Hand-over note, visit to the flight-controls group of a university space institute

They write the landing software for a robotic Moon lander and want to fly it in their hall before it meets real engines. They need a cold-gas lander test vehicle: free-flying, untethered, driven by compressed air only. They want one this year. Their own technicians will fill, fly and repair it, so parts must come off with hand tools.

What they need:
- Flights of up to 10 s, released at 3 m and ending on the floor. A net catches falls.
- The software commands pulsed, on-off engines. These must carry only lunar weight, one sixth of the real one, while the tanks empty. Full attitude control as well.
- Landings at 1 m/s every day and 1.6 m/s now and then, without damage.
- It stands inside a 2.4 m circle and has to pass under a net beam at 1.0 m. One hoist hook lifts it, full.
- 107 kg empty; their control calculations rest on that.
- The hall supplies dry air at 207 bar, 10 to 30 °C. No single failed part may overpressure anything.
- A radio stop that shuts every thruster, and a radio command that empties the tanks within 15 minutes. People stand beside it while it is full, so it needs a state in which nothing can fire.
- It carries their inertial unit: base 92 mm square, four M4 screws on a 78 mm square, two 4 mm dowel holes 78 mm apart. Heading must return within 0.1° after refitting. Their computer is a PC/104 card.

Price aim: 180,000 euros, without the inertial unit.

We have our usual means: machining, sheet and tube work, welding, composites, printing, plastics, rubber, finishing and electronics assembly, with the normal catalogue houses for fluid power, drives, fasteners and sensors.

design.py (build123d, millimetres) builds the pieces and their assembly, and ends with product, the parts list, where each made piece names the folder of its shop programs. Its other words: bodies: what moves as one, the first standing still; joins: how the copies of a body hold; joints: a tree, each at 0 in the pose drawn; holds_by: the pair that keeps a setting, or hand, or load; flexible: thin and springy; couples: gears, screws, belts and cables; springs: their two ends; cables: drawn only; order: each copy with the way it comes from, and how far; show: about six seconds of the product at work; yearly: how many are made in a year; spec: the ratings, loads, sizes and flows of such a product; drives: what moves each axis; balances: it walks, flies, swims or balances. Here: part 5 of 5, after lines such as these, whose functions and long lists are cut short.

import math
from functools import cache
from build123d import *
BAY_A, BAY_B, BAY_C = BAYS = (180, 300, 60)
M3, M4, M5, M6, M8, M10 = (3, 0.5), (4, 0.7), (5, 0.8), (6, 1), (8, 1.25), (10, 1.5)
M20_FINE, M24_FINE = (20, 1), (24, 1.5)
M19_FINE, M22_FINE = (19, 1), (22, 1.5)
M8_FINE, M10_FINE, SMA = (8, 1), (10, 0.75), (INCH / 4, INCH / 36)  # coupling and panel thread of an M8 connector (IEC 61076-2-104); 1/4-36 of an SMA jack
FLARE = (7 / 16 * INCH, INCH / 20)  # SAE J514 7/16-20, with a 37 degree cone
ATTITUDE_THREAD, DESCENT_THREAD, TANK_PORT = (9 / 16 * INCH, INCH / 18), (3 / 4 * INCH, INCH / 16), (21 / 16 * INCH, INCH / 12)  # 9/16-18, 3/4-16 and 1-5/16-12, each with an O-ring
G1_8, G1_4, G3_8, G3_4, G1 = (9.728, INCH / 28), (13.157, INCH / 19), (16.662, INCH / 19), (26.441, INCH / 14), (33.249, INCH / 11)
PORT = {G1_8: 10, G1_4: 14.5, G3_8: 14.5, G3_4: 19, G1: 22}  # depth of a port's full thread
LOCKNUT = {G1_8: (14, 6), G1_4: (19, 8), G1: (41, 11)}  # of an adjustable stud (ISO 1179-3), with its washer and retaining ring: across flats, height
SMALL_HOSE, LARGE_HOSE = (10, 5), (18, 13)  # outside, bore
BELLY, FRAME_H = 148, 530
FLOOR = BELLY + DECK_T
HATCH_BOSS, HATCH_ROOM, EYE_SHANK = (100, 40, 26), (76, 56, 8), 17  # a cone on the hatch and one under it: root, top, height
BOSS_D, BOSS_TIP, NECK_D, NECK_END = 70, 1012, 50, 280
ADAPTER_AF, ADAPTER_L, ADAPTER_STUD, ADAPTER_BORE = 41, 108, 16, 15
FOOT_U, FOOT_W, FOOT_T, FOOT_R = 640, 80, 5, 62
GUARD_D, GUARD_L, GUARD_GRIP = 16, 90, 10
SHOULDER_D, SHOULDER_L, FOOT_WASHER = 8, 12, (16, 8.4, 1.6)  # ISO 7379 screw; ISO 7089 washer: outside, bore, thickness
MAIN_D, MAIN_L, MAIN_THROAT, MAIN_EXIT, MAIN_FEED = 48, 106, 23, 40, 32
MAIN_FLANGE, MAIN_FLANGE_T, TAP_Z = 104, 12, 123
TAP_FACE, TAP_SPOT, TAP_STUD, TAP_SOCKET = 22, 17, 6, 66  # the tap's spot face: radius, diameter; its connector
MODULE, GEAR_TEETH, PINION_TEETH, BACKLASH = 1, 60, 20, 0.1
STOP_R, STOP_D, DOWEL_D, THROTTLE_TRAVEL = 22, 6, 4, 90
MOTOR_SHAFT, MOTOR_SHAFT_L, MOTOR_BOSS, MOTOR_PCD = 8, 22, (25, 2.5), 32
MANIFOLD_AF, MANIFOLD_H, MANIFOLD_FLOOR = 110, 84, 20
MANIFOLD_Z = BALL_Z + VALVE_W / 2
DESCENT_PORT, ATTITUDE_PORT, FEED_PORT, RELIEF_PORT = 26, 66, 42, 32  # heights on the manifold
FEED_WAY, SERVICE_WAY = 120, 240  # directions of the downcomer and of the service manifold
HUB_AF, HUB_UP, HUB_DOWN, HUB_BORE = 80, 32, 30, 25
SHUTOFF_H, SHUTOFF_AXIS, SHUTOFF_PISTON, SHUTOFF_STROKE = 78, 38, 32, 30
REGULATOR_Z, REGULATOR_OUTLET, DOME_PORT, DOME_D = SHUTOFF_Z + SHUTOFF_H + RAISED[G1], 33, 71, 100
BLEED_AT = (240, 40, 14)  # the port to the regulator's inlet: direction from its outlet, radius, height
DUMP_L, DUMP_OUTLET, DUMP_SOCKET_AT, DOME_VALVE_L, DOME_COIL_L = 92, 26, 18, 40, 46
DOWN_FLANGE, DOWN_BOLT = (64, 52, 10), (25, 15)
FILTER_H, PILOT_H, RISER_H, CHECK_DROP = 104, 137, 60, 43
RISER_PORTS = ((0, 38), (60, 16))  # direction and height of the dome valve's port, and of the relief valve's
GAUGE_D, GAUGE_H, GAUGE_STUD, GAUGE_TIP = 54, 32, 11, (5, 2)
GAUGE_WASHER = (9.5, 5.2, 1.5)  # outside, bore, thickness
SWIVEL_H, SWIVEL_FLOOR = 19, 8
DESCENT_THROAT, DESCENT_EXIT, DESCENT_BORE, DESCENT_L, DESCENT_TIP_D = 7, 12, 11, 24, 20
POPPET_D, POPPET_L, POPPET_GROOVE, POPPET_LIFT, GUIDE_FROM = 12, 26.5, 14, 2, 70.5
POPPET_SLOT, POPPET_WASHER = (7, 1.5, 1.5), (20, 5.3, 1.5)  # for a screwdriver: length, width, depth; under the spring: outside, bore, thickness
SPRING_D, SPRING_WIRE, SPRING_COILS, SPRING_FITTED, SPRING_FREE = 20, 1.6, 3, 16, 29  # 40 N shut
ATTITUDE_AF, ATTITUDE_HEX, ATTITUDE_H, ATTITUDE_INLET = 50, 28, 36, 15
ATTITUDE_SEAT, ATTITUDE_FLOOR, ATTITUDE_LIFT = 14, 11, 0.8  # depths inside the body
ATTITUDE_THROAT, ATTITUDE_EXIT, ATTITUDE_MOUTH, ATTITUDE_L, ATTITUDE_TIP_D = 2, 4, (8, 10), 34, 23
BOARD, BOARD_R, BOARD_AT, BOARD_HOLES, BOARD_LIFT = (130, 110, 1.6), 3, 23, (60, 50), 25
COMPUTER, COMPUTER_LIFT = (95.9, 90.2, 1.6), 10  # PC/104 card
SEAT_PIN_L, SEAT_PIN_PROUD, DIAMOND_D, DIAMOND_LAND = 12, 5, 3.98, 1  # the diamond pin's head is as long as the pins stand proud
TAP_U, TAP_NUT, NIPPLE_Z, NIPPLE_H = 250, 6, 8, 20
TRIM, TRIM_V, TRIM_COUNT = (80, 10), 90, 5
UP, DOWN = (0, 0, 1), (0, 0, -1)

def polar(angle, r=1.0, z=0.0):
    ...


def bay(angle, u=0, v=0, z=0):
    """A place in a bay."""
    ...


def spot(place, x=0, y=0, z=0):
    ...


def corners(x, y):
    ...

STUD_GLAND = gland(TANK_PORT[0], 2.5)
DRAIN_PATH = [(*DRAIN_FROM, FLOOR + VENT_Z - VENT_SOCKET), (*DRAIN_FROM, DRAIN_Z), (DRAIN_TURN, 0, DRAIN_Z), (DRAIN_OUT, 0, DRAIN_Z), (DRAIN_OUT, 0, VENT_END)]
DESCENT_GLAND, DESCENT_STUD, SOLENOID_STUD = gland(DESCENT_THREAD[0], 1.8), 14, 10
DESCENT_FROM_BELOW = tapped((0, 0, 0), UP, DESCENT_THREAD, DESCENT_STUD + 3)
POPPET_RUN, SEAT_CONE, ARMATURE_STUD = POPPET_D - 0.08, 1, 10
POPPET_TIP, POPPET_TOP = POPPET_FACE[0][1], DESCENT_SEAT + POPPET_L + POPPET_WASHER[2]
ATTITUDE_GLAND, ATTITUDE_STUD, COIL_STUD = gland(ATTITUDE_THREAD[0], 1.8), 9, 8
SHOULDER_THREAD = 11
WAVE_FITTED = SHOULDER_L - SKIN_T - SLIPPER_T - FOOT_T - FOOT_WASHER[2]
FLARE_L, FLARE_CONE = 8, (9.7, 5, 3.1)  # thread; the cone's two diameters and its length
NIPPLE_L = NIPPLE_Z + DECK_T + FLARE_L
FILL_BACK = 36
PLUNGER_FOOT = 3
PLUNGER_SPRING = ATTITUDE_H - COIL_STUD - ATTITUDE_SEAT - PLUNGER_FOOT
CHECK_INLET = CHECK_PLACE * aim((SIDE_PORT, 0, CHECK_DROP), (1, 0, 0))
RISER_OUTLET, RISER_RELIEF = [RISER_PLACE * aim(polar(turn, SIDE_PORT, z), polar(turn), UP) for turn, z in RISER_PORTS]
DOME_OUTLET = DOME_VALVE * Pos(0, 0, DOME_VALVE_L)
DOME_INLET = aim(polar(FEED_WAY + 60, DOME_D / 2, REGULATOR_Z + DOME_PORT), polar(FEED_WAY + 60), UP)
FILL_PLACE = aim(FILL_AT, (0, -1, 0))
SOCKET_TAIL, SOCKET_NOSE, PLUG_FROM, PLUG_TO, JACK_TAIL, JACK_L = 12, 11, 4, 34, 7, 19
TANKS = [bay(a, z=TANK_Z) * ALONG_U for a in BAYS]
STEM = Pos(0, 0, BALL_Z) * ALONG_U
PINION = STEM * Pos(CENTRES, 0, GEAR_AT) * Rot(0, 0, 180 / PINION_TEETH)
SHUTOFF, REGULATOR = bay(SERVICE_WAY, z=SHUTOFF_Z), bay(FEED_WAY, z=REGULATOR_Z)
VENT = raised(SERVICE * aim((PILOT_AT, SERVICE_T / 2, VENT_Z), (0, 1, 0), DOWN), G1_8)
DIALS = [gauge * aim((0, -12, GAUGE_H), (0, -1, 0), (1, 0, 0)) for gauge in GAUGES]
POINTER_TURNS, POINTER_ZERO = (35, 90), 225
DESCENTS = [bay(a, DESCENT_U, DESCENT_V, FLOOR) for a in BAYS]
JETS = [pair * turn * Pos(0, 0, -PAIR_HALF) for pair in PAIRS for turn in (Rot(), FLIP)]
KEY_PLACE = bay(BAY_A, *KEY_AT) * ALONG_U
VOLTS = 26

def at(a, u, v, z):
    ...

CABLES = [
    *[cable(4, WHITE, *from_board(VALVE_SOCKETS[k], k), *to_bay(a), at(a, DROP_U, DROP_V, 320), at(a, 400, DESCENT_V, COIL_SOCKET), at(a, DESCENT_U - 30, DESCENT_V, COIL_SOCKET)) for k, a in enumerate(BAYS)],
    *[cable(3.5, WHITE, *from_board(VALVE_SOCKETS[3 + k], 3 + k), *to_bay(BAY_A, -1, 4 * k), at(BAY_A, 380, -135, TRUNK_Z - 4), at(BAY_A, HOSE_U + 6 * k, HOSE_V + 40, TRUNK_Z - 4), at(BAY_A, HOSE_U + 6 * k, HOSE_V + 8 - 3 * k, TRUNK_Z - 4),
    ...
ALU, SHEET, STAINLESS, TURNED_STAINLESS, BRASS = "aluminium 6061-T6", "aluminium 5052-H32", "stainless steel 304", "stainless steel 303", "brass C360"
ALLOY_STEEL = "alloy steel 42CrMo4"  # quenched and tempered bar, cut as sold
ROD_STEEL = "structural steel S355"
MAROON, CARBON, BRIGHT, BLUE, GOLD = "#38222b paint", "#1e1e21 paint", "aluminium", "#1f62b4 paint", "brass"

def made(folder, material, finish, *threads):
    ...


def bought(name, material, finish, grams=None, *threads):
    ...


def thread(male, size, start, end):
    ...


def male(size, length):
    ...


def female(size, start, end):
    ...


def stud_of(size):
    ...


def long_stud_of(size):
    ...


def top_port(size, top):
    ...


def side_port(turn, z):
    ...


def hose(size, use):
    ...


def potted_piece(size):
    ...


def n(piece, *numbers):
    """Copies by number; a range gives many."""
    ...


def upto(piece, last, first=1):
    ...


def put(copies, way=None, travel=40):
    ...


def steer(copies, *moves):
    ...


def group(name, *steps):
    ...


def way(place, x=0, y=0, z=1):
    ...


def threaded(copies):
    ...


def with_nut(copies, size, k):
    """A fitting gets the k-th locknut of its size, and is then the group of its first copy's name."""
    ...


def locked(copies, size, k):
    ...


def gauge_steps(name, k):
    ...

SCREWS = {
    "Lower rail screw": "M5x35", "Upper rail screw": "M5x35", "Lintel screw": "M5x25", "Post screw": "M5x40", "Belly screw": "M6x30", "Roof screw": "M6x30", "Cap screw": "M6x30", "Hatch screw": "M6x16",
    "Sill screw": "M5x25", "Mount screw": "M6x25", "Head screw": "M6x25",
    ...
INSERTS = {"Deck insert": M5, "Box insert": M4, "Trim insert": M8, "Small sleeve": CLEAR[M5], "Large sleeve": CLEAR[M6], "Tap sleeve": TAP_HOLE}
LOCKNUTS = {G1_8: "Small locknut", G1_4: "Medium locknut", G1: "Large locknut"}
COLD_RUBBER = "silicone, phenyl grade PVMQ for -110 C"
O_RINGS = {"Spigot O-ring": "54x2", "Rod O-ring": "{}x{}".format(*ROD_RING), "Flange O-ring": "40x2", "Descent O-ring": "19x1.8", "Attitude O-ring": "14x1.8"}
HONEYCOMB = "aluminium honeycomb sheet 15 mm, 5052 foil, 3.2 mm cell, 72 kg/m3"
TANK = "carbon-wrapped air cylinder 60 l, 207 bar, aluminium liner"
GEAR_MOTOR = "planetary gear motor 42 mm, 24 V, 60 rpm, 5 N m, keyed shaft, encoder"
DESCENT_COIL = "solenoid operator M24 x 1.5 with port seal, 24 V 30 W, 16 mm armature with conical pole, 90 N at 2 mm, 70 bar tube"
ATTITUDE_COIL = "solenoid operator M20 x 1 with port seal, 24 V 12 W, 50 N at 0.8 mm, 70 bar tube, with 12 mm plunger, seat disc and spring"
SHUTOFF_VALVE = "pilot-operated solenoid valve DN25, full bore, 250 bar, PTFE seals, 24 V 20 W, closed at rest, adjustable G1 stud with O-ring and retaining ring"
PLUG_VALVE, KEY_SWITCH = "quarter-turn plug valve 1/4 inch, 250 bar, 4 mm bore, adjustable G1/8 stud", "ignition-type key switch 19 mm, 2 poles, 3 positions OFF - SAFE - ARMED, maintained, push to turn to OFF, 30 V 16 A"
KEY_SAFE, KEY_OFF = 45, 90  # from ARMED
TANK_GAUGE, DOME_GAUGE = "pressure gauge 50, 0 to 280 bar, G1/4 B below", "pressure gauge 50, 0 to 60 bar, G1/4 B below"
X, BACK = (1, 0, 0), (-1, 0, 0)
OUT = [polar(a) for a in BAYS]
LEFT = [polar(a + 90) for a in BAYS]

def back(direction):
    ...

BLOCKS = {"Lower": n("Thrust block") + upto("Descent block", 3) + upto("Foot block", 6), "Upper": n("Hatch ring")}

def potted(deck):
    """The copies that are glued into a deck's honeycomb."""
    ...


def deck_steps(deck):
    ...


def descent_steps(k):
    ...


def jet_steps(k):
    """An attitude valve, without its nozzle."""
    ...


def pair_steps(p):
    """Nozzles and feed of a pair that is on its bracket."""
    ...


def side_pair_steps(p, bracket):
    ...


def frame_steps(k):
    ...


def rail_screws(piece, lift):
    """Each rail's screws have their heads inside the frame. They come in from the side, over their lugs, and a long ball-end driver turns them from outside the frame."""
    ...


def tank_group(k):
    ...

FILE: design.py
def tank_steps(k):
    """Onto the hub, which hangs on the first tank's tube."""
    return [put(n("Tank tube", k), OUT[k - 1], 30), tank_group(k), put([f"@tank {k}"], OUT[k - 1], 620)]


ORDER = [
    *deck_steps("Lower"),
    put(upto("Slipper", 6), DOWN, 10), put(upto("Foot", 3), DOWN), put(upto("Foot washer", 12), DOWN, 10), put(upto("Wave spring", 12), DOWN, 10), put(upto("Foot screw", 12), DOWN, 30),
    *[put(n("Foot guard", 2 * k + 1 + outer), OUT[k] if outer else back(OUT[k]), 15) for k in range(3) for outer in (0, 1)],
    # Both bearings are pressed onto the stem by their inner rings; their outer rings then slide into body and case
    group("stem", put(n("Throttle stem")), put(n("Stem bearing inner") + n("Stem bearing outer"), BACK), put(n("Rod O-ring", 1), BACK, 25), put(n("Gear key"), (0, 1, 0), 10), put(n("Throttle gear"), X, 25),
          put(n("Case bearing inner") + n("Case bearing outer"), X, 15)),
    group("motor", put(n("Throttle gearbox") + n("Throttle motor") + n("Motor shaft")), put(n("Pinion key"), way(PINION, 1, 0, 0), 10), put(n("Throttle pinion"), BACK, 25), put(n("Pinion screw"), way(PINION, -1, 0, 0), 10)),
    group("gear case", put(n("Gear case")), put(["@motor"], X, 30), put(upto("Motor screw", 4), BACK, 35)),
    # The throttle is bolted up and leak-tested on the bench. In the vehicle, its body comes out sideways once the tie bolts are out and the manifold is lifted 26 mm
    group("throttle", put(n("Throttle body")), put(upto("Case dowel", 2) + n("Stop pin") + n("Pinion bush"), X, 15), put(n("Throttle ball"), UP, 70), put(["@stem"], X), put(["@gear case"], X, 35), put(upto("Case screw", 2), X, 45),
          put(n("Ball seat", 1), DOWN, 30), put(n("Spigot O-ring", 1), DOWN, 10), put(n("Central nozzle"), DOWN, 20), put(n("Ball seat", 2), UP, 30), put(n("Spigot O-ring", 2), UP, 10), put(n("Low manifold"), UP, 20),
          put(upto("Tie bolt", 4), DOWN, 105), put(n("Spigot O-ring", 3), UP, 10), put(n("Burst head"), UP, 15), put(upto("Head screw", 6), UP, 30)),
    put(["@throttle"], UP, 120), put(upto("Mount screw", 4), DOWN, 30),
    put(n("Tap connector"), OUT[0], 15), put(n("Tap tube"), OUT[0], 20), put(n("Tap elbow"), OUT[0], 20),
    group("nipple", put(n("Bulkhead nipple")), put(n("Tap nut"), DOWN, 40)), put(["@nipple"], UP, 35), put(n("Low transducer", 1), UP, 15),
    *locked(n("Relief valve"), G1_4, 1), put(n("Low transducer", 2), X, 15),
    *[put(n("Large hose end", 4 + k) + n("Small hose end", 1 + k), OUT[k], 20) for k in range(3)],
    put(upto("Neck frame", 3), UP), put(upto("Belly screw", 6) + upto("Sill screw", 12), DOWN, 35), put(upto("Neck liner", 3), UP, 30),
    *[step for k in (1, 2, 3) for step in descent_steps(k)],
    put(upto("Thrust plate", 3), DOWN, 15), put(upto("Descent screw", 9) + upto("Plate screw", 12), DOWN, 35),
    put(upto("Cable clip", 3) + n("Battery pad") + n("Converter") + n("Fill bracket") + n("Key bracket"), UP), put(n("Battery"), UP), put(n("Battery strap"), UP, 70), put(upto("Lower bracket screw", 8), UP, 20),
    *[put(n("Trim weight", k + 1), UP, 15) for k in range(TRIM_COUNT)], put(n("Trim screw"), UP, 70),
    put(n("Fill coupling"), back(LEFT[1]), 45), put(n("Coupling nut"), LEFT[1], 45), put(n("Small hose end", 5), LEFT[1], 15),
    put(n("Key switch") + n("Arming key"), OUT[0]), put(n("Key nut", 1), back(OUT[0])),
    *[step for k in (1, 2, 3) for step in frame_steps(k)], *rail_screws("Lower rail screw", 36),
    *[steer(upto("Lower rail screw", 35 + 5 * k, 31 + 5 * k), (0, 0, 36), polar(a, 40)) for k, a in enumerate(BAYS)],
    tank_group(1), put(["@tank 1"], OUT[0], 620), put(n("Tank tube", 1), back(OUT[0]), 30),

    group("hub", put(n("Hub")), *[put(n("Main connector", 4 + k), OUT[k], 20) for k in range(3)], *locked(n("Tank relief"), G1_4, 2), *locked(n("Dump valve"), G1_4, 3)),
    steer(["@hub"], polar(BAY_A, -28), (0, 0, 330)), *tank_steps(2), *tank_steps(3),
    *[step for k in (1, 2, 3) for step in (group(f"cap {k}", put(n("Neck cap", k)), put(n("Neck liner", 3 + k), DOWN, 30)), put([f"@cap {k}"], UP))], put(upto("Cap screw", 6), UP, 35),  # tightened once the six ferrules are
    group("link", put(n("Filter banjo")), put(n("Gallery tube"), polar(SERVICE_WAY), 20), put(n("Link tube"), way(VENT), 20), put(n("Hub banjo"), UP, 20)),
    group("service", put(n("Service manifold")), put(n("Gallery connector"), UP, 15), put(n("Filter") + n("Pilot regulator"), UP, 15), put(["@link"], UP, 20),
          *locked(n("Gauge riser"), G1_8, 5), *locked(n("Dome valve"), G1_8, 6), put(n("Small hose end", 6), way(DOME_OUTLET), 15), put(n("Pilot relief"), way(RISER_RELIEF), 15), *gauge_steps("Dome", 2),
          *locked(n("Check valve"), G1_4, 4), put(n("Small hose end", 4), way(CHECK_INLET), 15), put(n("Gallery plug"), polar(SERVICE_WAY), 15), *locked(n("Vent valve") + n("Vent handle"), G1_8, 4), put(n("Drain tube"), DOWN, 15)),
    steer(["@service"], polar(SERVICE_WAY, 10), (0, 0, 580)), put(n("Belly screw", 7, 8), DOWN, 35),
    *locked(n("Isolation valve") + n("Isolation piston"), G1, 1), *locked(n("Dome regulator"), G1, 2), put(n("Small hose end", 7), way(DOME_INLET), 15), steer(n("Hand bleed"), polar(FEED_WAY + BLEED_AT[0], 25), (0, 0, 150)),
    group("downcomer", put(n("Downcomer")), put(upto("Downcomer flange", 2), polar(FEED_WAY, -1), 15), put(upto("Flange O-ring", 2), polar(FEED_WAY, -1), 10)),
    steer(["@downcomer"], polar(FEED_WAY, 5), (0, 0, 440)),
    *[steer(n("Flange screw", *numbers), polar(FEED_WAY, 22), polar(FEED_WAY + side, 22), (0, 0, 440)) for numbers, side in (((1, 4, 5, 8), 90), ((2, 3, 6, 7), -90))],
    *[step for k, a in enumerate(BAYS, 1) for step in (with_nut(n("Burst disc", k), G1_8, k), steer([f"@Burst disc-{k}"], (0, 0, -15), polar(a + 90, 50), (0, 0, 320)))],
    *gauge_steps("Tank", 1), put(n("Temperature probe") + n("Tank transducer"), UP, 15), *[put(n("Disc cap", k), LEFT[k], 20) for k in (1, 2)],
    put(n("Vent tube"), LEFT[0], 250), steer(n("Dump tube"), (0, 0, -15), (250, 0, 0)), put(upto("Muffler", 3), DOWN, 15), {"put": upto("Cable tie", 3) + upto("Dump tie", 3), "in_place": "tied"},
    group("guard", put(n("Guard hoop")), put(n("Guard spine"), back(OUT[0]), 15)),
    group("upper deck", *deck_steps("Upper"), put(n("Yaw bracket") + n("Handle"), UP), put(upto("Upper bracket screw", 4), UP, 20), put(n("Hose bushing") + n("Antenna"), UP, 25)),
    *jet_steps(1), *jet_steps(2),
    group("roof", put(["@upper deck"]), put(["@jet 1"], UP, 70), put(["@jet 2"], UP, 70), put(n("Yaw screw", 1, 2), back(LEFT[0]), 15), put(n("Yaw screw", 3, 4), LEFT[0], 15), *pair_steps(1), put(["@guard"], UP, 150), put(upto("Guard screw", 3), DOWN, 30)),
    put(["@roof"], UP, 60), *rail_screws("Upper rail screw", -36), put(upto("Lintel screw", 12) + upto("Roof screw", 6), UP, 35),
    put(n("Hatch"), UP, 15), put(upto("Hatch screw", 6), UP, 20), put(n("Lifting eye"), UP, 25),
    *side_pair_steps(2, "Cranked bracket"), *side_pair_steps(3, "Flat bracket"), put(n("Junction block"), back(LEFT[1]), 10),
    threaded(upto("Descent hose", 3)), threaded(n("Yaw hose") + n("Pitch hose") + n("Roll hose") + n("Fill hose") + n("Dome hose")),  # each comes with its ends crimped on, and is screwed in by them
    group("radio", put(n("Radio case")), put(n("Radio socket") + n("Radio jack"), DOWN, 15), put(n("Radio board"), UP, 15), put(n("Radio lid"), UP, 15), put(upto("Lid screw", 4), UP, 35)),
    put(n("Radio strap"), UP), put(n("Upper bracket screw", 5, 6), UP, 20), put(["@radio"], OUT[1]), put(upto("Radio screw", 2), back(OUT[1]), 15), put(n("Radio plug"), DOWN, 15),
    group("inertial seat", put(n("Inertial seat")), put(n("Seat dowel") + n("Diamond pin"), UP, 15)),
    put(["@inertial seat"], UP, 15), put(upto("Seat screw", 2), UP, 25), put(n("Inertial unit"), UP, 15), put(upto("Inertial screw", 4), UP, 20),
    group("avionics", put(n("Avionics tray")), put(upto("Short standoff", 4) + upto("Long standoff", 4), DOWN, 35), put(n("Flight computer"), UP, 30), put(upto("Board screw", 4), UP, 15), put(n("Driver board"), UP, 15), put(upto("Board screw", 8, 5), UP, 15)),
    put(["@avionics"], UP, 15), put(n("Loom bushing"), UP, 25), group("cover", put(n("Avionics cover")), put(n("Grommet"), LEFT[2], 10), put(n("Umbilical socket"), back(LEFT[2]), 15), put(n("Key nut", 2), LEFT[2], 15)),
    put(["@cover"], UP, 60), put(upto("Cover screw", 4), UP, 20),
]

THRUSTERS = ("descent A", "descent B", "descent C")
JET_NAMES = ("yaw left", "yaw right", "pitch up", "pitch down", "roll up", "roll down")
TANK_MOUTH, MANIFOLD_ROOM = spot(TANKS[0], z=NECK_END + 30), (0, 0, MANIFOLD_Z + FEED_PORT)
PLUNGER_TOP = ATTITUDE_SEAT + PLUNGER_FOOT


def fire(names, lift):
    return {name: lift for name in names}


product = {
    "name": "Cold-gas robotic lander test vehicle",
    "yearly": 1,
    "balances": True,
    "pieces": {
        "Lower skin": made("lower_skin", SHEET, CARBON),
        "Upper skin": made("upper_skin", SHEET, CARBON),
        "Thrust block": made("thrust_block", ALU, BRIGHT),
        "Descent block": made("descent_block", ALU, BRIGHT),
        "Foot block": made("foot_block", ALU, BRIGHT),
        "Hatch ring": made("hatch_ring", ALU, BRIGHT),
        "Side frame": made("side_frame", ALU, MAROON),
        "End frame": made("end_frame", ALU, MAROON),
        "Neck frame": made("neck_frame", ALU, MAROON),
        "Neck cap": made("neck_cap", ALU, MAROON),
        "Ring liner": made("ring_liner", "rubber EPDM", "#a08c7a rubber"),
        "Neck liner": made("neck_liner", "rubber EPDM", "black rubber"),
        "Foot": made("foot", "spring steel", CARBON),
        "Foot guard": made("foot_guard", "rubber EPDM", "#c8a880 rubber"),
        "Boss cover": made("boss_cover", "PA12", "#26262a plastic"),
        "Tank adapter": made("tank_adapter", "stainless steel 316", "stainless steel", male(TANK_PORT, ADAPTER_STUD)),
        "Tank tube": made("tank_tube", STAINLESS, "stainless steel"),
        "Vent tube": made("vent_tube", STAINLESS, "stainless steel"),
        "Drain tube": made("drain_tube", STAINLESS, "stainless steel"),
        "Link tube": made("link_tube", STAINLESS, "stainless steel"),
        "Gallery tube": made("gallery_tube", STAINLESS, "stainless steel"),
        "Tap tube": made("tap_tube", STAINLESS, "stainless steel"),
        "Jumper tube": made("jumper_tube", STAINLESS, "stainless steel"),
        "Central nozzle": made("central_nozzle", ALU, BRIGHT),
        "Throttle body": made("throttle_body", ALU, BRIGHT),
        "Throttle ball": made("throttle_ball", TURNED_STAINLESS, "stainless steel"),
        "Ball seat": made("ball_seat", "PTFE", "white plastic"),
        "Throttle stem": made("throttle_stem", ALLOY_STEEL, "nickel steel"),
        "Throttle gear": made("throttle_gear", BRASS, "brass"),
        "Throttle pinion": made("throttle_pinion", ALLOY_STEEL, "blackened steel"),
        "Gear case": made("gear_case", ALU, BRIGHT),
        "Low manifold": made("low_manifold", ALU, BRIGHT),
        "Hub": made("hub", "aluminium 7075-T6", BRIGHT, top_port(G1, HUB_UP)),
        "Downcomer flange": made("downcomer_flange", STAINLESS, "stainless steel"),
        "Service manifold": made("service_manifold", ALU, BRIGHT),
        "Fill bracket": made("fill_bracket", SHEET, BRIGHT),
        "Descent body": made("descent_body", ALU, BRIGHT, female(DESCENT_THREAD, DESCENT_GLAND[1], DESCENT_FROM_BELOW["length"])),
        "Descent nozzle": made("descent_nozzle", ALU, BRIGHT, thread(True, DESCENT_THREAD, 0, DESCENT_STUD)),
        "Poppet": made("poppet", "PCTFE", "white plastic"),  # ASTM D1430; it serves to -240 C
        "Poppet spring": made("poppet_spring", STAINLESS, "stainless steel"),
        "Thrust plate": made("thrust_plate", ALU, BRIGHT),
        "Attitude body": made("attitude_body", ALU, "#d9cba4 paint", female(ATTITUDE_THREAD, ATTITUDE_GLAND[1], ATTITUDE_FLOOR)),
        "Attitude nozzle": made("attitude_nozzle", BRASS, "brass", thread(True, ATTITUDE_THREAD, 0, ATTITUDE_STUD)),
        "Yaw bracket": made("yaw_bracket", SHEET, BRIGHT),
        "Cranked bracket": made("cranked_bracket", SHEET, "#5a3226 paint"),
        "Flat bracket": made("flat_bracket", SHEET, "#5a3226 paint"),
        "Guard hoop": made("guard_hoop", ROD_STEEL, MAROON),
        "Guard spine": made("guard_spine", ROD_STEEL, MAROON),
        "Radio strap": made("radio_strap", SHEET, MAROON),
        "Radio case": made("radio_case", ALU, BRIGHT),
        "Radio lid": made("radio_lid", ALU, BRIGHT),
        "Handle": made("handle", SHEET, MAROON),
        "Avionics tray": made("avionics_tray", SHEET, BRIGHT),
        "Avionics cover": made("avionics_cover", SHEET, "#7c7642 paint"),
        "Driver board": made("driver_board", "FR4", "green plastic"),
        "Inertial seat": made("inertial_seat", ALU, BRIGHT),
        "Battery strap": made("battery_strap", SHEET, CARBON),
        "Key bracket": made("key_bracket", SHEET, BRIGHT),
        "Trim weight": made("trim_weight", STAINLESS, "stainless steel"),
        "Hatch": made("hatch", ALU, BRIGHT),
        "Slipper": made("slipper", "acetal (POM)", "black plastic"),
        "Dump tube": made("dump_tube", STAINLESS, "stainless steel"),

        **{name: bought(HONEYCOMB, "aluminium honeycomb", BRIGHT, 2100) for name in ("Lower core", "Upper core")},  # with its filled edge, potting and film adhesive
        **{name: potted_piece(size) for name, size in INSERTS.items()},
        "Tank wrap": bought(TANK, "carbon fibre and epoxy", "#3a3b41 paint", 11000),
        "Tank liner": bought(TANK, ALU, BRIGHT, 5500, female(TANK_PORT, NECK_END + STUD_GLAND[1], NECK_END + ADAPTER_STUD + 4)),
        "Throttle gearbox": bought(GEAR_MOTOR, "steel and zinc", "steel", 350, *[female(M4, polar(k, MOTOR_PCD / 2), polar(k, MOTOR_PCD / 2, -8)) for k in range(45, 360, 90)]),
        "Throttle motor": bought(GEAR_MOTOR, "zinc steel", "grey zinc steel", 352),
        "Motor shaft": bought(GEAR_MOTOR, "steel C45", "steel", 12),
        "Isolation valve": bought(SHUTOFF_VALVE, "aluminium 7075-T6", "steel", 1400, long_stud_of(G1), top_port(G1, SHUTOFF_H)),
        "Isolation piston": bought(SHUTOFF_VALVE, STAINLESS, "stainless steel", 230),
        "Dome regulator": bought("dome-loaded pressure regulator DN25, self-venting, 250 bar to 30 bar, Cv 20, PTFE seals, G1/8 port to its inlet, adjustable G1 stud with O-ring and retaining ring", "aluminium 7075-T6", "steel", 2000, long_stud_of(G1),
                                 female(G1_8, polar(60, DOME_D / 2, DOME_PORT), polar(60, DOME_D / 2 - PORT[G1_8], DOME_PORT)),
                                 female(G1_8, polar(*BLEED_AT), polar(BLEED_AT[0], BLEED_AT[1] - PORT[G1_8], BLEED_AT[2])),
                                 *[female(M5, (MANIFOLD_AF / 2, y, REGULATOR_OUTLET + z), (MANIFOLD_AF / 2 - 12, y, REGULATOR_OUTLET + z)) for y, z in corners(*DOWN_BOLT)]),
        "Hand bleed": bought("bleed valve G1/8 with seal, 250 bar, 4 mm hex socket, radial outlets", STAINLESS, "stainless steel", None, stud_of(G1_8)),
        "Dome valve": bought("3/2 solenoid valve with 0.4 mm inlet orifice, 50 bar, 24 V 6 W, vents at rest, adjustable G1/8 stud", "brass", GOLD, 190, long_stud_of(G1_8), top_port(G1_8, DOME_VALVE_L)),
        "Dump valve": bought("solenoid valve DN4, open at rest, 250 bar, 24 V 12 W, continuous duty, adjustable G1/4 stud, outlet for 1/4 inch tube", STAINLESS, "stainless steel", 420, long_stud_of(G1_4)),
        "Downcomer": bought("lined, braided metal hose DN32 with weld ends, 70 bar, least bend radius 110", STAINLESS, "steel", 1000),
        "Burst head": bought("flanged burst disc head DN50, 48 bar, with radial outlet cap", ALU, BRIGHT),
        "Pilot regulator": bought("in-line pilot regulator G1/8, hand-set, self-venting, 1 mm seat, 250 bar to 40 bar", "brass", GOLD, 380, stud_of(G1_8), top_port(G1_8, PILOT_H)),
        "Pilot relief": bought("straight relief valve G1/8, 4 mm seat, radial outlets, set to 36 bar", STAINLESS, "stainless steel", 55, stud_of(G1_8)),
        "Relief valve": bought("angle relief valve, set to 38 bar, adjustable G1/4 stud", "brass", GOLD, 260, long_stud_of(G1_4)),
        "Tank relief": bought("angle relief valve, set to 228 bar, adjustable G1/4 stud", STAINLESS, "stainless steel", 250, long_stud_of(G1_4)),
        "Check valve": bought("angle check valve, 250 bar, adjustable G1/4 stud", "brass", GOLD, 220, long_stud_of(G1_4), side_port(0, CHECK_DROP)),
        "Filter": bought("in-line filter 10 micron, G1/4, 250 bar", STAINLESS, "stainless steel", 350, stud_of(G1_4), top_port(G1_4, FILTER_H)),
        "Vent valve": bought(PLUG_VALVE, STAINLESS, "stainless steel", 130, long_stud_of(G1_8)),
        "Vent handle": bought(PLUG_VALVE, STAINLESS, "red plastic", 35),
        "Burst disc": bought("burst disc in an angle holder, 248 bar, adjustable G1/8 stud", STAINLESS, "stainless steel", 80, long_stud_of(G1_8)),
        **{LOCKNUTS[size]: bought(f"locknut of an adjustable {name} stud, ISO 1179-3, with washer, retaining ring and seal", STAINLESS, "stainless steel", None, female(size, 0, LOCKNUT[size][1]))
           for size, name in ((G1_8, "G1/8"), (G1_4, "G1/4"), (G1, "G1"))},
        "Disc cap": bought("radial outlet cap with 1/4 inch tube stub", STAINLESS, "stainless steel"),
        "Fill coupling": bought("bulkhead quick-connect fill nipple M22 x 1.5, 250 bar", STAINLESS, "stainless steel", 480, male(M22_FINE, FILL_BACK), female(G1_8, -FILL_BACK, PORT[G1_8] - FILL_BACK)),
        "Coupling nut": bought("bulkhead nut M22 x 1.5", STAINLESS, "stainless steel", None, female(M22_FINE, 0, 7)),
        "Tank gauge": bought(TANK_GAUGE, STAINLESS, "black paint", 90, male(G1_4, GAUGE_STUD)),
        "Tank dial": bought(TANK_GAUGE, "aluminium", "white paint", 3),
        "Tank pointer": bought(TANK_GAUGE, "aluminium", "black paint", 0.3),
        "Dome gauge": bought(DOME_GAUGE, STAINLESS, "stainless steel", 90, male(G1_4, GAUGE_STUD)),
        "Dome dial": bought(DOME_GAUGE, "aluminium", "white paint", 3),
        "Dome pointer": bought(DOME_GAUGE, "aluminium", "black paint", 0.3),
        "Gauge swivel": bought("swivel gauge adapter G1/4, flat seat for EN 837-1, with seal and 0.5 mm snubber, 400 bar", STAINLESS, "stainless steel", None, stud_of(G1_4), female(G1_4, SWIVEL_H, SWIVEL_FLOOR)),
        "Gauge washer": bought("copper sealing washer for a G1/4 gauge, {} x {} x {}, EN 837-1".format(*GAUGE_WASHER), "copper", "copper"),
        "Low transducer": bought("pressure transducer 70 bar, 5 V, G1/4", STAINLESS, "stainless steel", 90, stud_of(G1_4)),
        "Tank transducer": bought("pressure transducer 250 bar, 5 V, G1/4", STAINLESS, "stainless steel", 90, stud_of(G1_4)),
        "Temperature probe": bought("temperature sensor, 5 V, G1/4, 250 bar", STAINLESS, "stainless steel", 50, stud_of(G1_4)),
        "Main connector": bought("compression connector, 3/4 inch tube to G3/4 with seal", STAINLESS, "stainless steel", None, stud_of(G3_4)),
        "Hub banjo": bought("banjo elbow G1/8 to 1/4 inch tube, with seals, 250 bar", STAINLESS, "stainless steel", None, stud_of(G1_8)),
        "Tap connector": bought("long compression connector, 1/4 inch tube to G1/8, with bonded washer", STAINLESS, "stainless steel", None, male(G1_8, TAP_STUD)),
        "Gallery connector": bought("compression connector, 1/4 inch tube to G1/8 with seal", STAINLESS, "stainless steel", None, stud_of(G1_8)),
        "Large hose end": bought("swivel hose end G3/8 with PTFE seal", ALU, BRIGHT, None, stud_of(G3_8)),
        "Small hose end": bought("swivel hose end G1/8 with PTFE seal", STAINLESS, "stainless steel", None, stud_of(G1_8)),
        "Port plug": bought("anodised port plug G1/8 with seal", ALU, BLUE, None, stud_of(G1_8)),
        **{name: bought("port plug G1/8 with seal", STAINLESS, "stainless steel", None, stud_of(G1_8)) for name in ("Gallery plug", "Test plug")},
        "Banjo tee": bought("banjo tee G1/8 with seals, hose to 1/4 inch tube", ALU, BLUE, None, stud_of(G1_8)),
        "Banjo elbow": bought("banjo elbow G1/8 with seals, to 1/4 inch tube", ALU, BLUE, None, stud_of(G1_8)),
        "Filter banjo": bought("banjo tee G1/4 to two 1/4 inch tubes, with seals, 250 bar", STAINLESS, "stainless steel", None, stud_of(G1_4)),
        "Gauge riser": bought("gauge manifold, G1/4 and two G1/8 ports, 250 bar, adjustable G1/8 stud", STAINLESS, "steel", None, long_stud_of(G1_8), top_port(G1_4, RISER_H), *[side_port(*at) for at in RISER_PORTS]),
        "Tap elbow": bought("swivel elbow, 7/16-20 flare to 1/4 inch tube", STAINLESS, "stainless steel", None, female(FLARE, BELLY - TAP_Z, BELLY - TAP_Z - FLARE_L - 1)),
        "Bulkhead nipple": bought("bulkhead adapter, 7/16-20 flare to G1/4", STAINLESS, "stainless steel", None, male(FLARE, NIPPLE_L), top_port(G1_4, NIPPLE_H)),
        "Tap nut": bought("bulkhead locknut AN924-4, 7/16-20", STAINLESS, "stainless steel", None, female(FLARE, 0, TAP_NUT)),
        "Muffler": bought("vent cap with radial outlets for 1/4 inch tube", STAINLESS, "stainless steel"),
        "Descent hose": hose(LARGE_HOSE, "descent feed"),
        "Yaw hose": hose(SMALL_HOSE, "yaw feed"),
        "Pitch hose": hose(SMALL_HOSE, "pitch feed"),
        "Roll hose": {**hose(SMALL_HOSE, "roll feed"), "finish": "white rubber"},
        "Fill hose": hose(SMALL_HOSE, "fill line"),
        "Dome hose": hose(SMALL_HOSE, "dome line"),
        "Descent solenoid": bought(DESCENT_COIL, "stainless steel 430", "#e2e2de paint", 420, male(M24_FINE, SOLENOID_STUD)),
        "Descent armature": bought(DESCENT_COIL, "stainless steel 430", "steel", 62, male(M5, ARMATURE_STUD)),
        "Attitude solenoid": bought(ATTITUDE_COIL, "stainless steel 430", GOLD, 260, male(M20_FINE, COIL_STUD)),
        "Attitude plunger": bought(ATTITUDE_COIL, "stainless steel 430", "steel", 27),
        "Seal button": bought(ATTITUDE_COIL, "PTFE", "white plastic", 0.4),
        "Attitude spring": bought(ATTITUDE_COIL, "stainless spring steel 301", "steel", 1),
        "Battery": bought("lithium-ion battery 25.9 V 7 Ah, with protection board, thermistor and 15 A fuse", "ABS", "black plastic", 1250),
        "Battery pad": bought("self-adhesive foam pad 100 x 60 x 4", "foam", "black rubber"),
        "Converter": bought("DC/DC converter 24 V to 5 V 25 W", "aluminium", "#6b4a30 paint", 380),
        "Key switch": bought(KEY_SWITCH, "zinc", "chrome", 40, male(M19_FINE, 22)),
        "Arming key": bought(KEY_SWITCH, "brass", "chrome", 12),
        "Key nut": bought("panel nut M19 x 1", "brass", "chrome", None, female(M19_FINE, 0, 4)),
        "Flight computer": bought("PC/104 flight computer 5 V 6 W", "FR4", "green plastic", 130),
        "Inertial unit": bought("fibre-optic inertial measurement unit 5 V 12 W", "aluminium", "black paint", 750),
        "Radio board": bought("radio modem 900 MHz, 24 V 2 W, with remote stop and dump contacts", "FR4", "#24483a plastic", 45),
        "Radio socket": bought("M8 panel connector, 6 poles, keyed, 30 V 1.5 A, M10 x 0.75 panel thread", "brass", "nickel", 9, male(M10_FINE, SOCKET_TAIL), thread(True, M8_FINE, PLUG_FROM - 1, SOCKET_NOSE)),
        "Radio plug": bought("M8 cable connector, 6 poles, keyed, 30 V 1.5 A", "brass and polyurethane", "nickel", 8, female(M8_FINE, PLUG_FROM, SOCKET_NOSE)),
        "Radio jack": bought("SMA bulkhead jack, 50 ohms, 1/4-36, with its plug", "brass", GOLD, 6, male(SMA, JACK_TAIL)),
        "Antenna": bought("quarter-wave whip antenna 900 MHz, M5 stud base, with coaxial lead", "brass and rubber", "black rubber", 45, male(M5, 12)),
        "Junction block": bought("self-adhesive housing for two 2-pole plugs, 5 A", "PA6", "black plastic", 25),
        "Umbilical socket": bought("circular panel socket M19 x 1 with cap", "aluminium", "aluminium", 20, male(M19_FINE, 12)),
        "Lifting eye": bought("eye bolt DIN580 M10, 230 kg, stainless A2", STAINLESS, "stainless steel", None, male(M10, EYE_SHANK)),
        "Hose bushing": bought("flanged nylon cable sleeve 24 mm", "PA6", "black plastic"),
        "Loom bushing": bought("flanged nylon cable sleeve 36 mm", "PA6", "black plastic"),
        "Grommet": bought("rubber grommet for an 8 mm hole, 8 x 5, 1 mm panel", "rubber", "black rubber"),
        "Cable clip": bought("self-adhesive cable clip 8 mm", "PA6", "white plastic"),
        **{name: {**bought("nylon tie band, 4.8 wide", "PA6", "black plastic"), "flexible": True} for name in ("Cable tie", "Dump tie")},
        "Foot screw": bought(f"shoulder screw {SHOULDER_D} x {SHOULDER_L}, M6, ISO 7379, 12.9", "alloy steel 12.9", "blackened steel", None, thread(True, M6, -2.6, -SHOULDER_THREAD)),
        "Foot washer": {"bought": "ISO7089 M8", "finish": "blackened steel"},
        "Wave spring": bought(f"crest-to-crest wave spring 12 x 8.3, 5 free, 1 solid, 25 N at {WAVE_FITTED:.1f}", "spring steel", "blackened steel", 0.5),
        "Poppet washer": bought("large washer {1} x {0} x {2}, stainless A2".format(*POPPET_WASHER), STAINLESS, "stainless steel"),
        "Gear key": bought("parallel key DIN6885 A 4 x 4 x 14", "steel C45", "steel"),
        "Pinion key": bought("parallel key DIN6885 A 2 x 2 x 14", "steel C45", "steel"),
        "Stem bearing inner": {"bought": "BEARING 6801"}, "Stem bearing outer": {"bought": "BEARING 6801"},
        "Case bearing inner": {"bought": "BEARING 6000"}, "Case bearing outer": {"bought": "BEARING 6000"},
        "Case dowel": {"bought": "ISO2338 4x20"}, "Seat dowel": {"bought": f"ISO2338 4x{SEAT_PIN_L}"},
        "Diamond pin": bought(f"diamond locating pin, shank 4 m6 x {SEAT_PIN_L - SEAT_PIN_PROUD}, head {DIAMOND_D} x {SEAT_PIN_PROUD}", "hardened steel, 60 HRC", "ground steel"),
        "Stop pin": bought("hardened dowel pin 6 m6 x 24, steel, ISO 8734", "hardened steel, 60 HRC", "ground steel"),
        "Pinion bush": bought("sintered bronze bush 14 x 18 x 12, oil-filled", "sintered bronze", "bronze"),
        "Pinion screw": {"bought": "ISO4026 M5x6"},
        "Short standoff": {"bought": f"STANDOFF M3x{COMPUTER_LIFT}"}, "Long standoff": {"bought": f"STANDOFF M3x{BOARD_LIFT}"},
        "Stud O-ring": {"bought": "ORING 33x2.5", "material": "rubber NBR"},  # buried in a thick neck, outside its thread, it stays warm
        **{name: {"bought": f"ORING {size}", "material": COLD_RUBBER} for name, size in O_RINGS.items()},
        **{name: {"bought": f"ISO4762 {size}", "finish": "stainless steel"} for name, size in SCREWS.items()},
    },
    "bodies": {
        "frame": [],
        "throttle ball": ["Throttle ball-1", "Throttle stem-1", "Throttle gear-1", "Gear key-1", "Rod O-ring-1", "Stem bearing inner-1", "Case bearing inner-1"],
        "throttle pinion": ["Motor shaft-1", "Throttle pinion-1", "Pinion key-1", "Pinion screw-1"],
        "isolation piston": ["Isolation piston-1"],
        **{f"{name} poppet": [*n("Poppet", k), *n("Poppet washer", k), *n("Descent armature", k), *n("Rod O-ring", k + 1)] for k, name in enumerate(THRUSTERS, 1)},
        **{f"{name} plunger": n("Attitude plunger", k) + n("Seal button", k) for k, name in enumerate(JET_NAMES, 1)},
        "vent handle": ["Vent handle-1"], "arming key": ["Arming key-1"], "tank pointer": ["Tank pointer-1"], "dome pointer": ["Dome pointer-1"],
    },
    "joins": [
        # A tube's "crimp" is the ferrule of a compression fitting, which its nut swages on and which can be undone
        *[[f"{deck} skin-{k}", f"{deck} core-1", "glue"] for deck in ("Lower", "Upper") for k in (1, 2)],
        *[[copy, f"{deck} core-1", "glue"] for deck in BLOCKS for copy in potted(deck)],
        *[[block, f"{deck} skin-{k}", "glue"] for deck, blocks in BLOCKS.items() for block in blocks for k in (1, 2)],
        *[[f"Foot guard-{k + 2}", f"Foot-{k // 2 + 1 + k % 2}", "glue"] for k in range(-1, 5)],
        *[join for k in (1, 2, 3) for join in (
            [f"Ring liner-{k}", f"Tank wrap-{k}", "glue"], [f"Boss cover-{k}", f"Tank wrap-{k}", "glue"],
            [f"Neck liner-{k}", f"Neck frame-{k}", "glue"], [f"Neck liner-{k + 3}", f"Neck cap-{k}", "glue"], [f"Neck liner-{k + 3}", f"Tank liner-{k}", "clamp"],
            [f"Tank tube-{k}", f"Main connector-{k}", "crimp"], [f"Tank tube-{k}", f"Main connector-{k + 3}", "crimp"],
            [f"Descent hose-{k}", f"Large hose end-{k}", "crimp"], [f"Descent hose-{k}", f"Large hose end-{k + 3}", "crimp"],
            [f"Jumper tube-{k}", f"Banjo tee-{k}", "crimp"], [f"Jumper tube-{k}", f"Banjo elbow-{k}", "crimp"], [f"Cable tie-{k}", "Side frame-1", "tie"], [f"Dump tie-{k}", "Side frame-3", "tie"])],
        *[[f"{use} hose-1", end, "crimp"] for k, use in enumerate(("Yaw", "Pitch", "Roll"), 1) for end in (f"Small hose end-{k}", f"Banjo tee-{k}")],
        *[[f"{use} hose-1", f"Small hose end-{k}", "crimp"] for use, ends in (("Fill", (4, 5)), ("Dome", (6, 7))) for k in ends],
        *[[f"{tube} tube-1", end, "crimp"] for tube, ends in (("Vent", ("Burst disc-1", "Muffler-1")), ("Drain", ("Vent valve-1", "Muffler-2")), ("Tap", ("Tap connector-1", "Tap elbow-1")),
                                                              ("Dump", ("Dump valve-1", "Muffler-3")), ("Link", ("Hub banjo-1", "Filter banjo-1")), ("Gallery", ("Filter banjo-1", "Gallery connector-1"))) for end in ends],
        *[[f"Disc cap-{k}", f"Burst disc-{k + 1}", "crimp"] for k in (1, 2)],
        ["Downcomer flange-1", "Downcomer-1", "weld"], ["Downcomer flange-2", "Downcomer-1", "weld"], ["Guard spine-1", "Guard hoop-1", "weld"],  # TIG
        *[[pin, "Throttle body-1", "press"] for pin in ("Case dowel-1", "Case dowel-2", "Stop pin-1", "Pinion bush-1")],
        ["Stem bearing inner-1", "Throttle stem-1", "press"], ["Case bearing inner-1", "Throttle stem-1", "press"],
        *[[pin, "Inertial seat-1", "press"] for pin in ("Seat dowel-1", "Diamond pin-1")],
        *[[post, "Avionics tray-1", "press"] for post in upto("Short standoff", 4) + upto("Long standoff", 4)],  # self-clinching; their heads are left off
        *[[stuck, "Lower skin-2", "glue"] for stuck in upto("Cable clip", 3) + n("Battery pad")],
        ["Hose bushing-1", "Upper core-1", "glue"], ["Loom bushing-1", "Upper core-1", "glue"], ["Junction block-1", "Cranked bracket-1", "glue"],
    ],
    # The vehicle flies as one rigid body, 3 m up and free in all six freedoms. These have no bearings, so the joints are the valves that drive them
    # The pairs named pitch and roll tilt it about level axes that are not at right angles, and the controller mixes them
    "joints": [
        {"name": "throttle", "type": "hinge", "on": "frame", "moves": "throttle ball", "at": spot(STEM), "axis": X, "range": [0, THROTTLE_TRAVEL]},  # 0 is open
        {"name": "throttle motor", "type": "hinge", "on": "frame", "moves": "throttle pinion", "at": spot(PINION), "axis": X},
        {"name": "isolation", "type": "slide", "on": "frame", "moves": "isolation piston", "at": spot(SHUTOFF, z=SHUTOFF_AXIS), "axis": polar(SERVICE_WAY, -1), "range": [0, SHUTOFF_STROKE]},  # 0 is open
        *[{"name": name, "type": "slide", "on": "frame", "moves": f"{name} poppet", "at": spot(p, z=POPPET_TOP), "axis": UP, "range": [0, POPPET_LIFT]} for name, p in zip(THRUSTERS, DESCENTS)],
        *[{"name": name, "type": "slide", "on": "frame", "moves": f"{name} plunger", "at": spot(p, z=ATTITUDE_H), "axis": way(p), "range": [0, ATTITUDE_LIFT]} for name, p in zip(JET_NAMES, JETS)],
        {"name": "vent", "type": "hinge", "on": "frame", "moves": "vent handle", "at": spot(VENT), "axis": way(VENT, z=-1), "range": [0, 90], "holds_by": ["Vent handle-1", "Vent valve-1"]},
        {"name": "arm", "type": "hinge", "on": "frame", "moves": "arming key", "at": spot(KEY_PLACE), "axis": way(KEY_PLACE), "range": [0, KEY_OFF], "holds_by": ["Arming key-1", "Key switch-1"]},  # 0 is ARMED
        *[{"name": f"{name} pressure", "type": "hinge", "on": "frame", "moves": f"{name} pointer", "at": spot(dial), "axis": way(dial), "range": [POINTER_ZERO - 270 - turn, POINTER_ZERO - turn], "holds_by": "load"}
          for name, dial, turn in zip(("tank", "dome"), DIALS, POINTER_TURNS)],
    ],
    "couples": [{"follows": "throttle motor", "drive": "throttle", "ratio": -GEAR_TEETH / PINION_TEETH, "between": ["Throttle pinion-1", "Throttle gear-1"]}],
    "springs": [
        *[{"copy": f"Poppet spring-{k}", "from": [f"{name} poppet", spot(p, z=POPPET_TOP)], "to": ["frame", spot(p, z=POPPET_TOP + SPRING_FITTED)]} for k, (name, p) in enumerate(zip(THRUSTERS, DESCENTS), 1)],
        *[{"copy": f"Attitude spring-{k}", "from": [f"{name} plunger", spot(p, z=PLUNGER_TOP)], "to": ["frame", spot(p, z=PLUNGER_TOP + PLUNGER_SPRING)]} for k, (name, p) in enumerate(zip(JET_NAMES, JETS), 1)],
    ],
    "drives": [
        {"joint": "throttle", "by": ["Throttle gearbox-1", "Motor shaft-1"], "rated": 13.5, "peak": 14, "speed": 100, "brake": False},  # 5 N m x 3 x 0.9; the shut ball needs 7 to 11 at 30 bar
        {"joint": "isolation", "by": ["Isolation valve-1", "Isolation piston-1"], "rated": 500, "peak": 500, "speed": 110, "brake": False},
        *[{"joint": name, "by": [f"Descent solenoid-{k}", f"Descent armature-{k}"], "rated": 90, "peak": 90, "speed": 200, "brake": False} for k, name in enumerate(THRUSTERS, 1)],  # against 48 N of spring and 20 N of seal
        *[{"joint": name, "by": [f"Attitude solenoid-{k}", f"Attitude plunger-{k}"], "rated": 50, "peak": 50, "speed": 200, "brake": False} for k, name in enumerate(JET_NAMES, 1)],  # 1.05 T on 113 mm2, against 29 N of air and 5 N of spring
    ],
    # Rails:
    #   25.9 V, 15 A: battery (fused) -> the key's first pole, closed at SAFE and at ARMED -> driver board J1, and -> converter.
    #   Valve rail, 25.9 V, 12 A peak: J1 -> stop relay K1, whose coil runs through the radio's stop contact, the key's second pole (J21), closed at ARMED only, and a transistor that the sequencer's watchdog lets go. Without it every valve on it shuts.
    #   The rail's capacitor charges through 2.2 ohms (13 A), and the sequencer won't arm if it finds the rail live with K1 let go.
    #   5 V, 5 A: converter -> flight computer -> inertial unit. 9 V, 0.1 A, fused at 1 A: the board's regulator -> sequencer, whose 5 V feed the sensors and the encoder.
    #   The 24 V coils and the motor give their rated force down to 24 V, so the sequencer arms only above that.
    # Loads, each with a cable of its own that holds all its cores. The returns are spliced at the key switch, and the looms are tied to the frames every 100 mm; splice and ties are left off
    #   descent solenoids, 1.4 A each: J2 to J4; attitude solenoids, 0.5 A each: J5 to J10; isolation valve, 0.9 A: J11; dome valve, 0.3 A, switched with it: J12; each by a fuse and a low-side switch, with a flyback diode and a suppressor in series across the coil, so that the valve shuts fast.
    #   throttle motor, 2.8 A, limited to 2.9 A, and its encoder: H-bridge U2, J13.
    #   chamber, manifold and tank transducers and the temperature probe: J14 to J17; radio with its stop and dump contacts, fused at 1.5 A: J18, through the six-pole M8 connector; flight computer: J19.
    #   dump valve, 0.5 A: J20, fed through the radio's dump contact ahead of the stop relay. The radio's SMA jack leads to the antenna.
    # The crew fills, sets the pilot regulator, uncouples and handles the vehicle at SAFE: the dump valve is shut, and no thruster can fire. The battery holds that for 4 hours. The key goes to OFF once the tanks are vented.
    "cables": CABLES,
    "order": ORDER,
    "show": [
        {"move": {**fire(THRUSTERS, POPPET_LIFT), "throttle": 10, "tank pressure": 25}, "seconds": 1},
        {"move": {**fire(THRUSTERS, 0), **fire(JET_NAMES[::2], ATTITUDE_LIFT), "throttle": 20, "tank pressure": 50}, "seconds": 1},
        {"move": {**fire(THRUSTERS, POPPET_LIFT), **fire(JET_NAMES[::2], 0), **fire(JET_NAMES[1::2], ATTITUDE_LIFT), "throttle": 30, "tank pressure": 85}, "seconds": 1},
        {"move": {**fire(THRUSTERS, 0), **fire(JET_NAMES, 0), "throttle": THROTTLE_TRAVEL, "isolation": SHUTOFF_STROKE, "tank pressure": 110}, "seconds": 1.5},
        {"move": {"arm": KEY_SAFE}, "seconds": 0.5},
        {"move": {"vent": 90, "tank pressure": POINTER_ZERO - POINTER_TURNS[0], "dome pressure": POINTER_ZERO - POINTER_TURNS[1]}, "seconds": 1},
        {"move": {"arm": KEY_OFF}, "seconds": 0.5},
    ],

    "spec": {
        "grams": 107000,
        "volts": VOLTS,
        "flows": [
            {"of": "air", "bar": 207, "in": spot(bay(BAY_B) * FILL_PLACE, z=100), "out": TANK_MOUTH, "open": {"isolation": SHUTOFF_STROKE, "vent": 0}, "bore": 3.5},
            {"of": "air", "bar": 207, "in": TANK_MOUTH, "out": spot(bay(SERVICE_WAY, *DRAIN_PATH[-1]), z=-24), "open": {"isolation": SHUTOFF_STROKE, "vent": 90}, "shut": {"isolation": SHUTOFF_STROKE, "vent": 0}},
            {"of": "air", "bar": 30, "in": TANK_MOUTH, "out": (0, 0, FLOOR - MAIN_L + 2), "open": {"isolation": 0, "throttle": 0}, "shut": {"isolation": SHUTOFF_STROKE}, "bore": 14},
            {"of": "air", "bar": 30, "in": MANIFOLD_ROOM, "out": (0, 0, FLOOR - MAIN_L + 2), "open": {"throttle": 0}, "shut": {"throttle": THROTTLE_TRAVEL}, "bore": 20},
            {"of": "air", "bar": 30, "in": MANIFOLD_ROOM, "out": spot(DESCENTS[0], z=2 - DESCENT_L), "open": {THRUSTERS[0]: POPPET_LIFT}, "shut": {THRUSTERS[0]: 0}},
            {"of": "air", "bar": 30, "in": MANIFOLD_ROOM, "out": spot(JETS[2], z=1 - ATTITUDE_L), "open": {JET_NAMES[2]: ATTITUDE_LIFT}, "shut": {JET_NAMES[2]: 0}},
        ],
        "loads": [
            {"on": "Lifting eye-1", "newtons": 1620, "way": UP}, {"on": "Central nozzle-1", "newtons": 1500, "way": UP}, {"in": "Hub-1", "bar": 228}, {"in": "Low manifold-1", "bar": 53},
            {"on": "Foot-1", "newtons": 6100, "way": UP, "at": at(BAY_A, FOOT_U, 0, (GUARD_D - FOOT_T) / 2)},  # each foot, in a landing at 1.6 m/s
        ],
    },
}
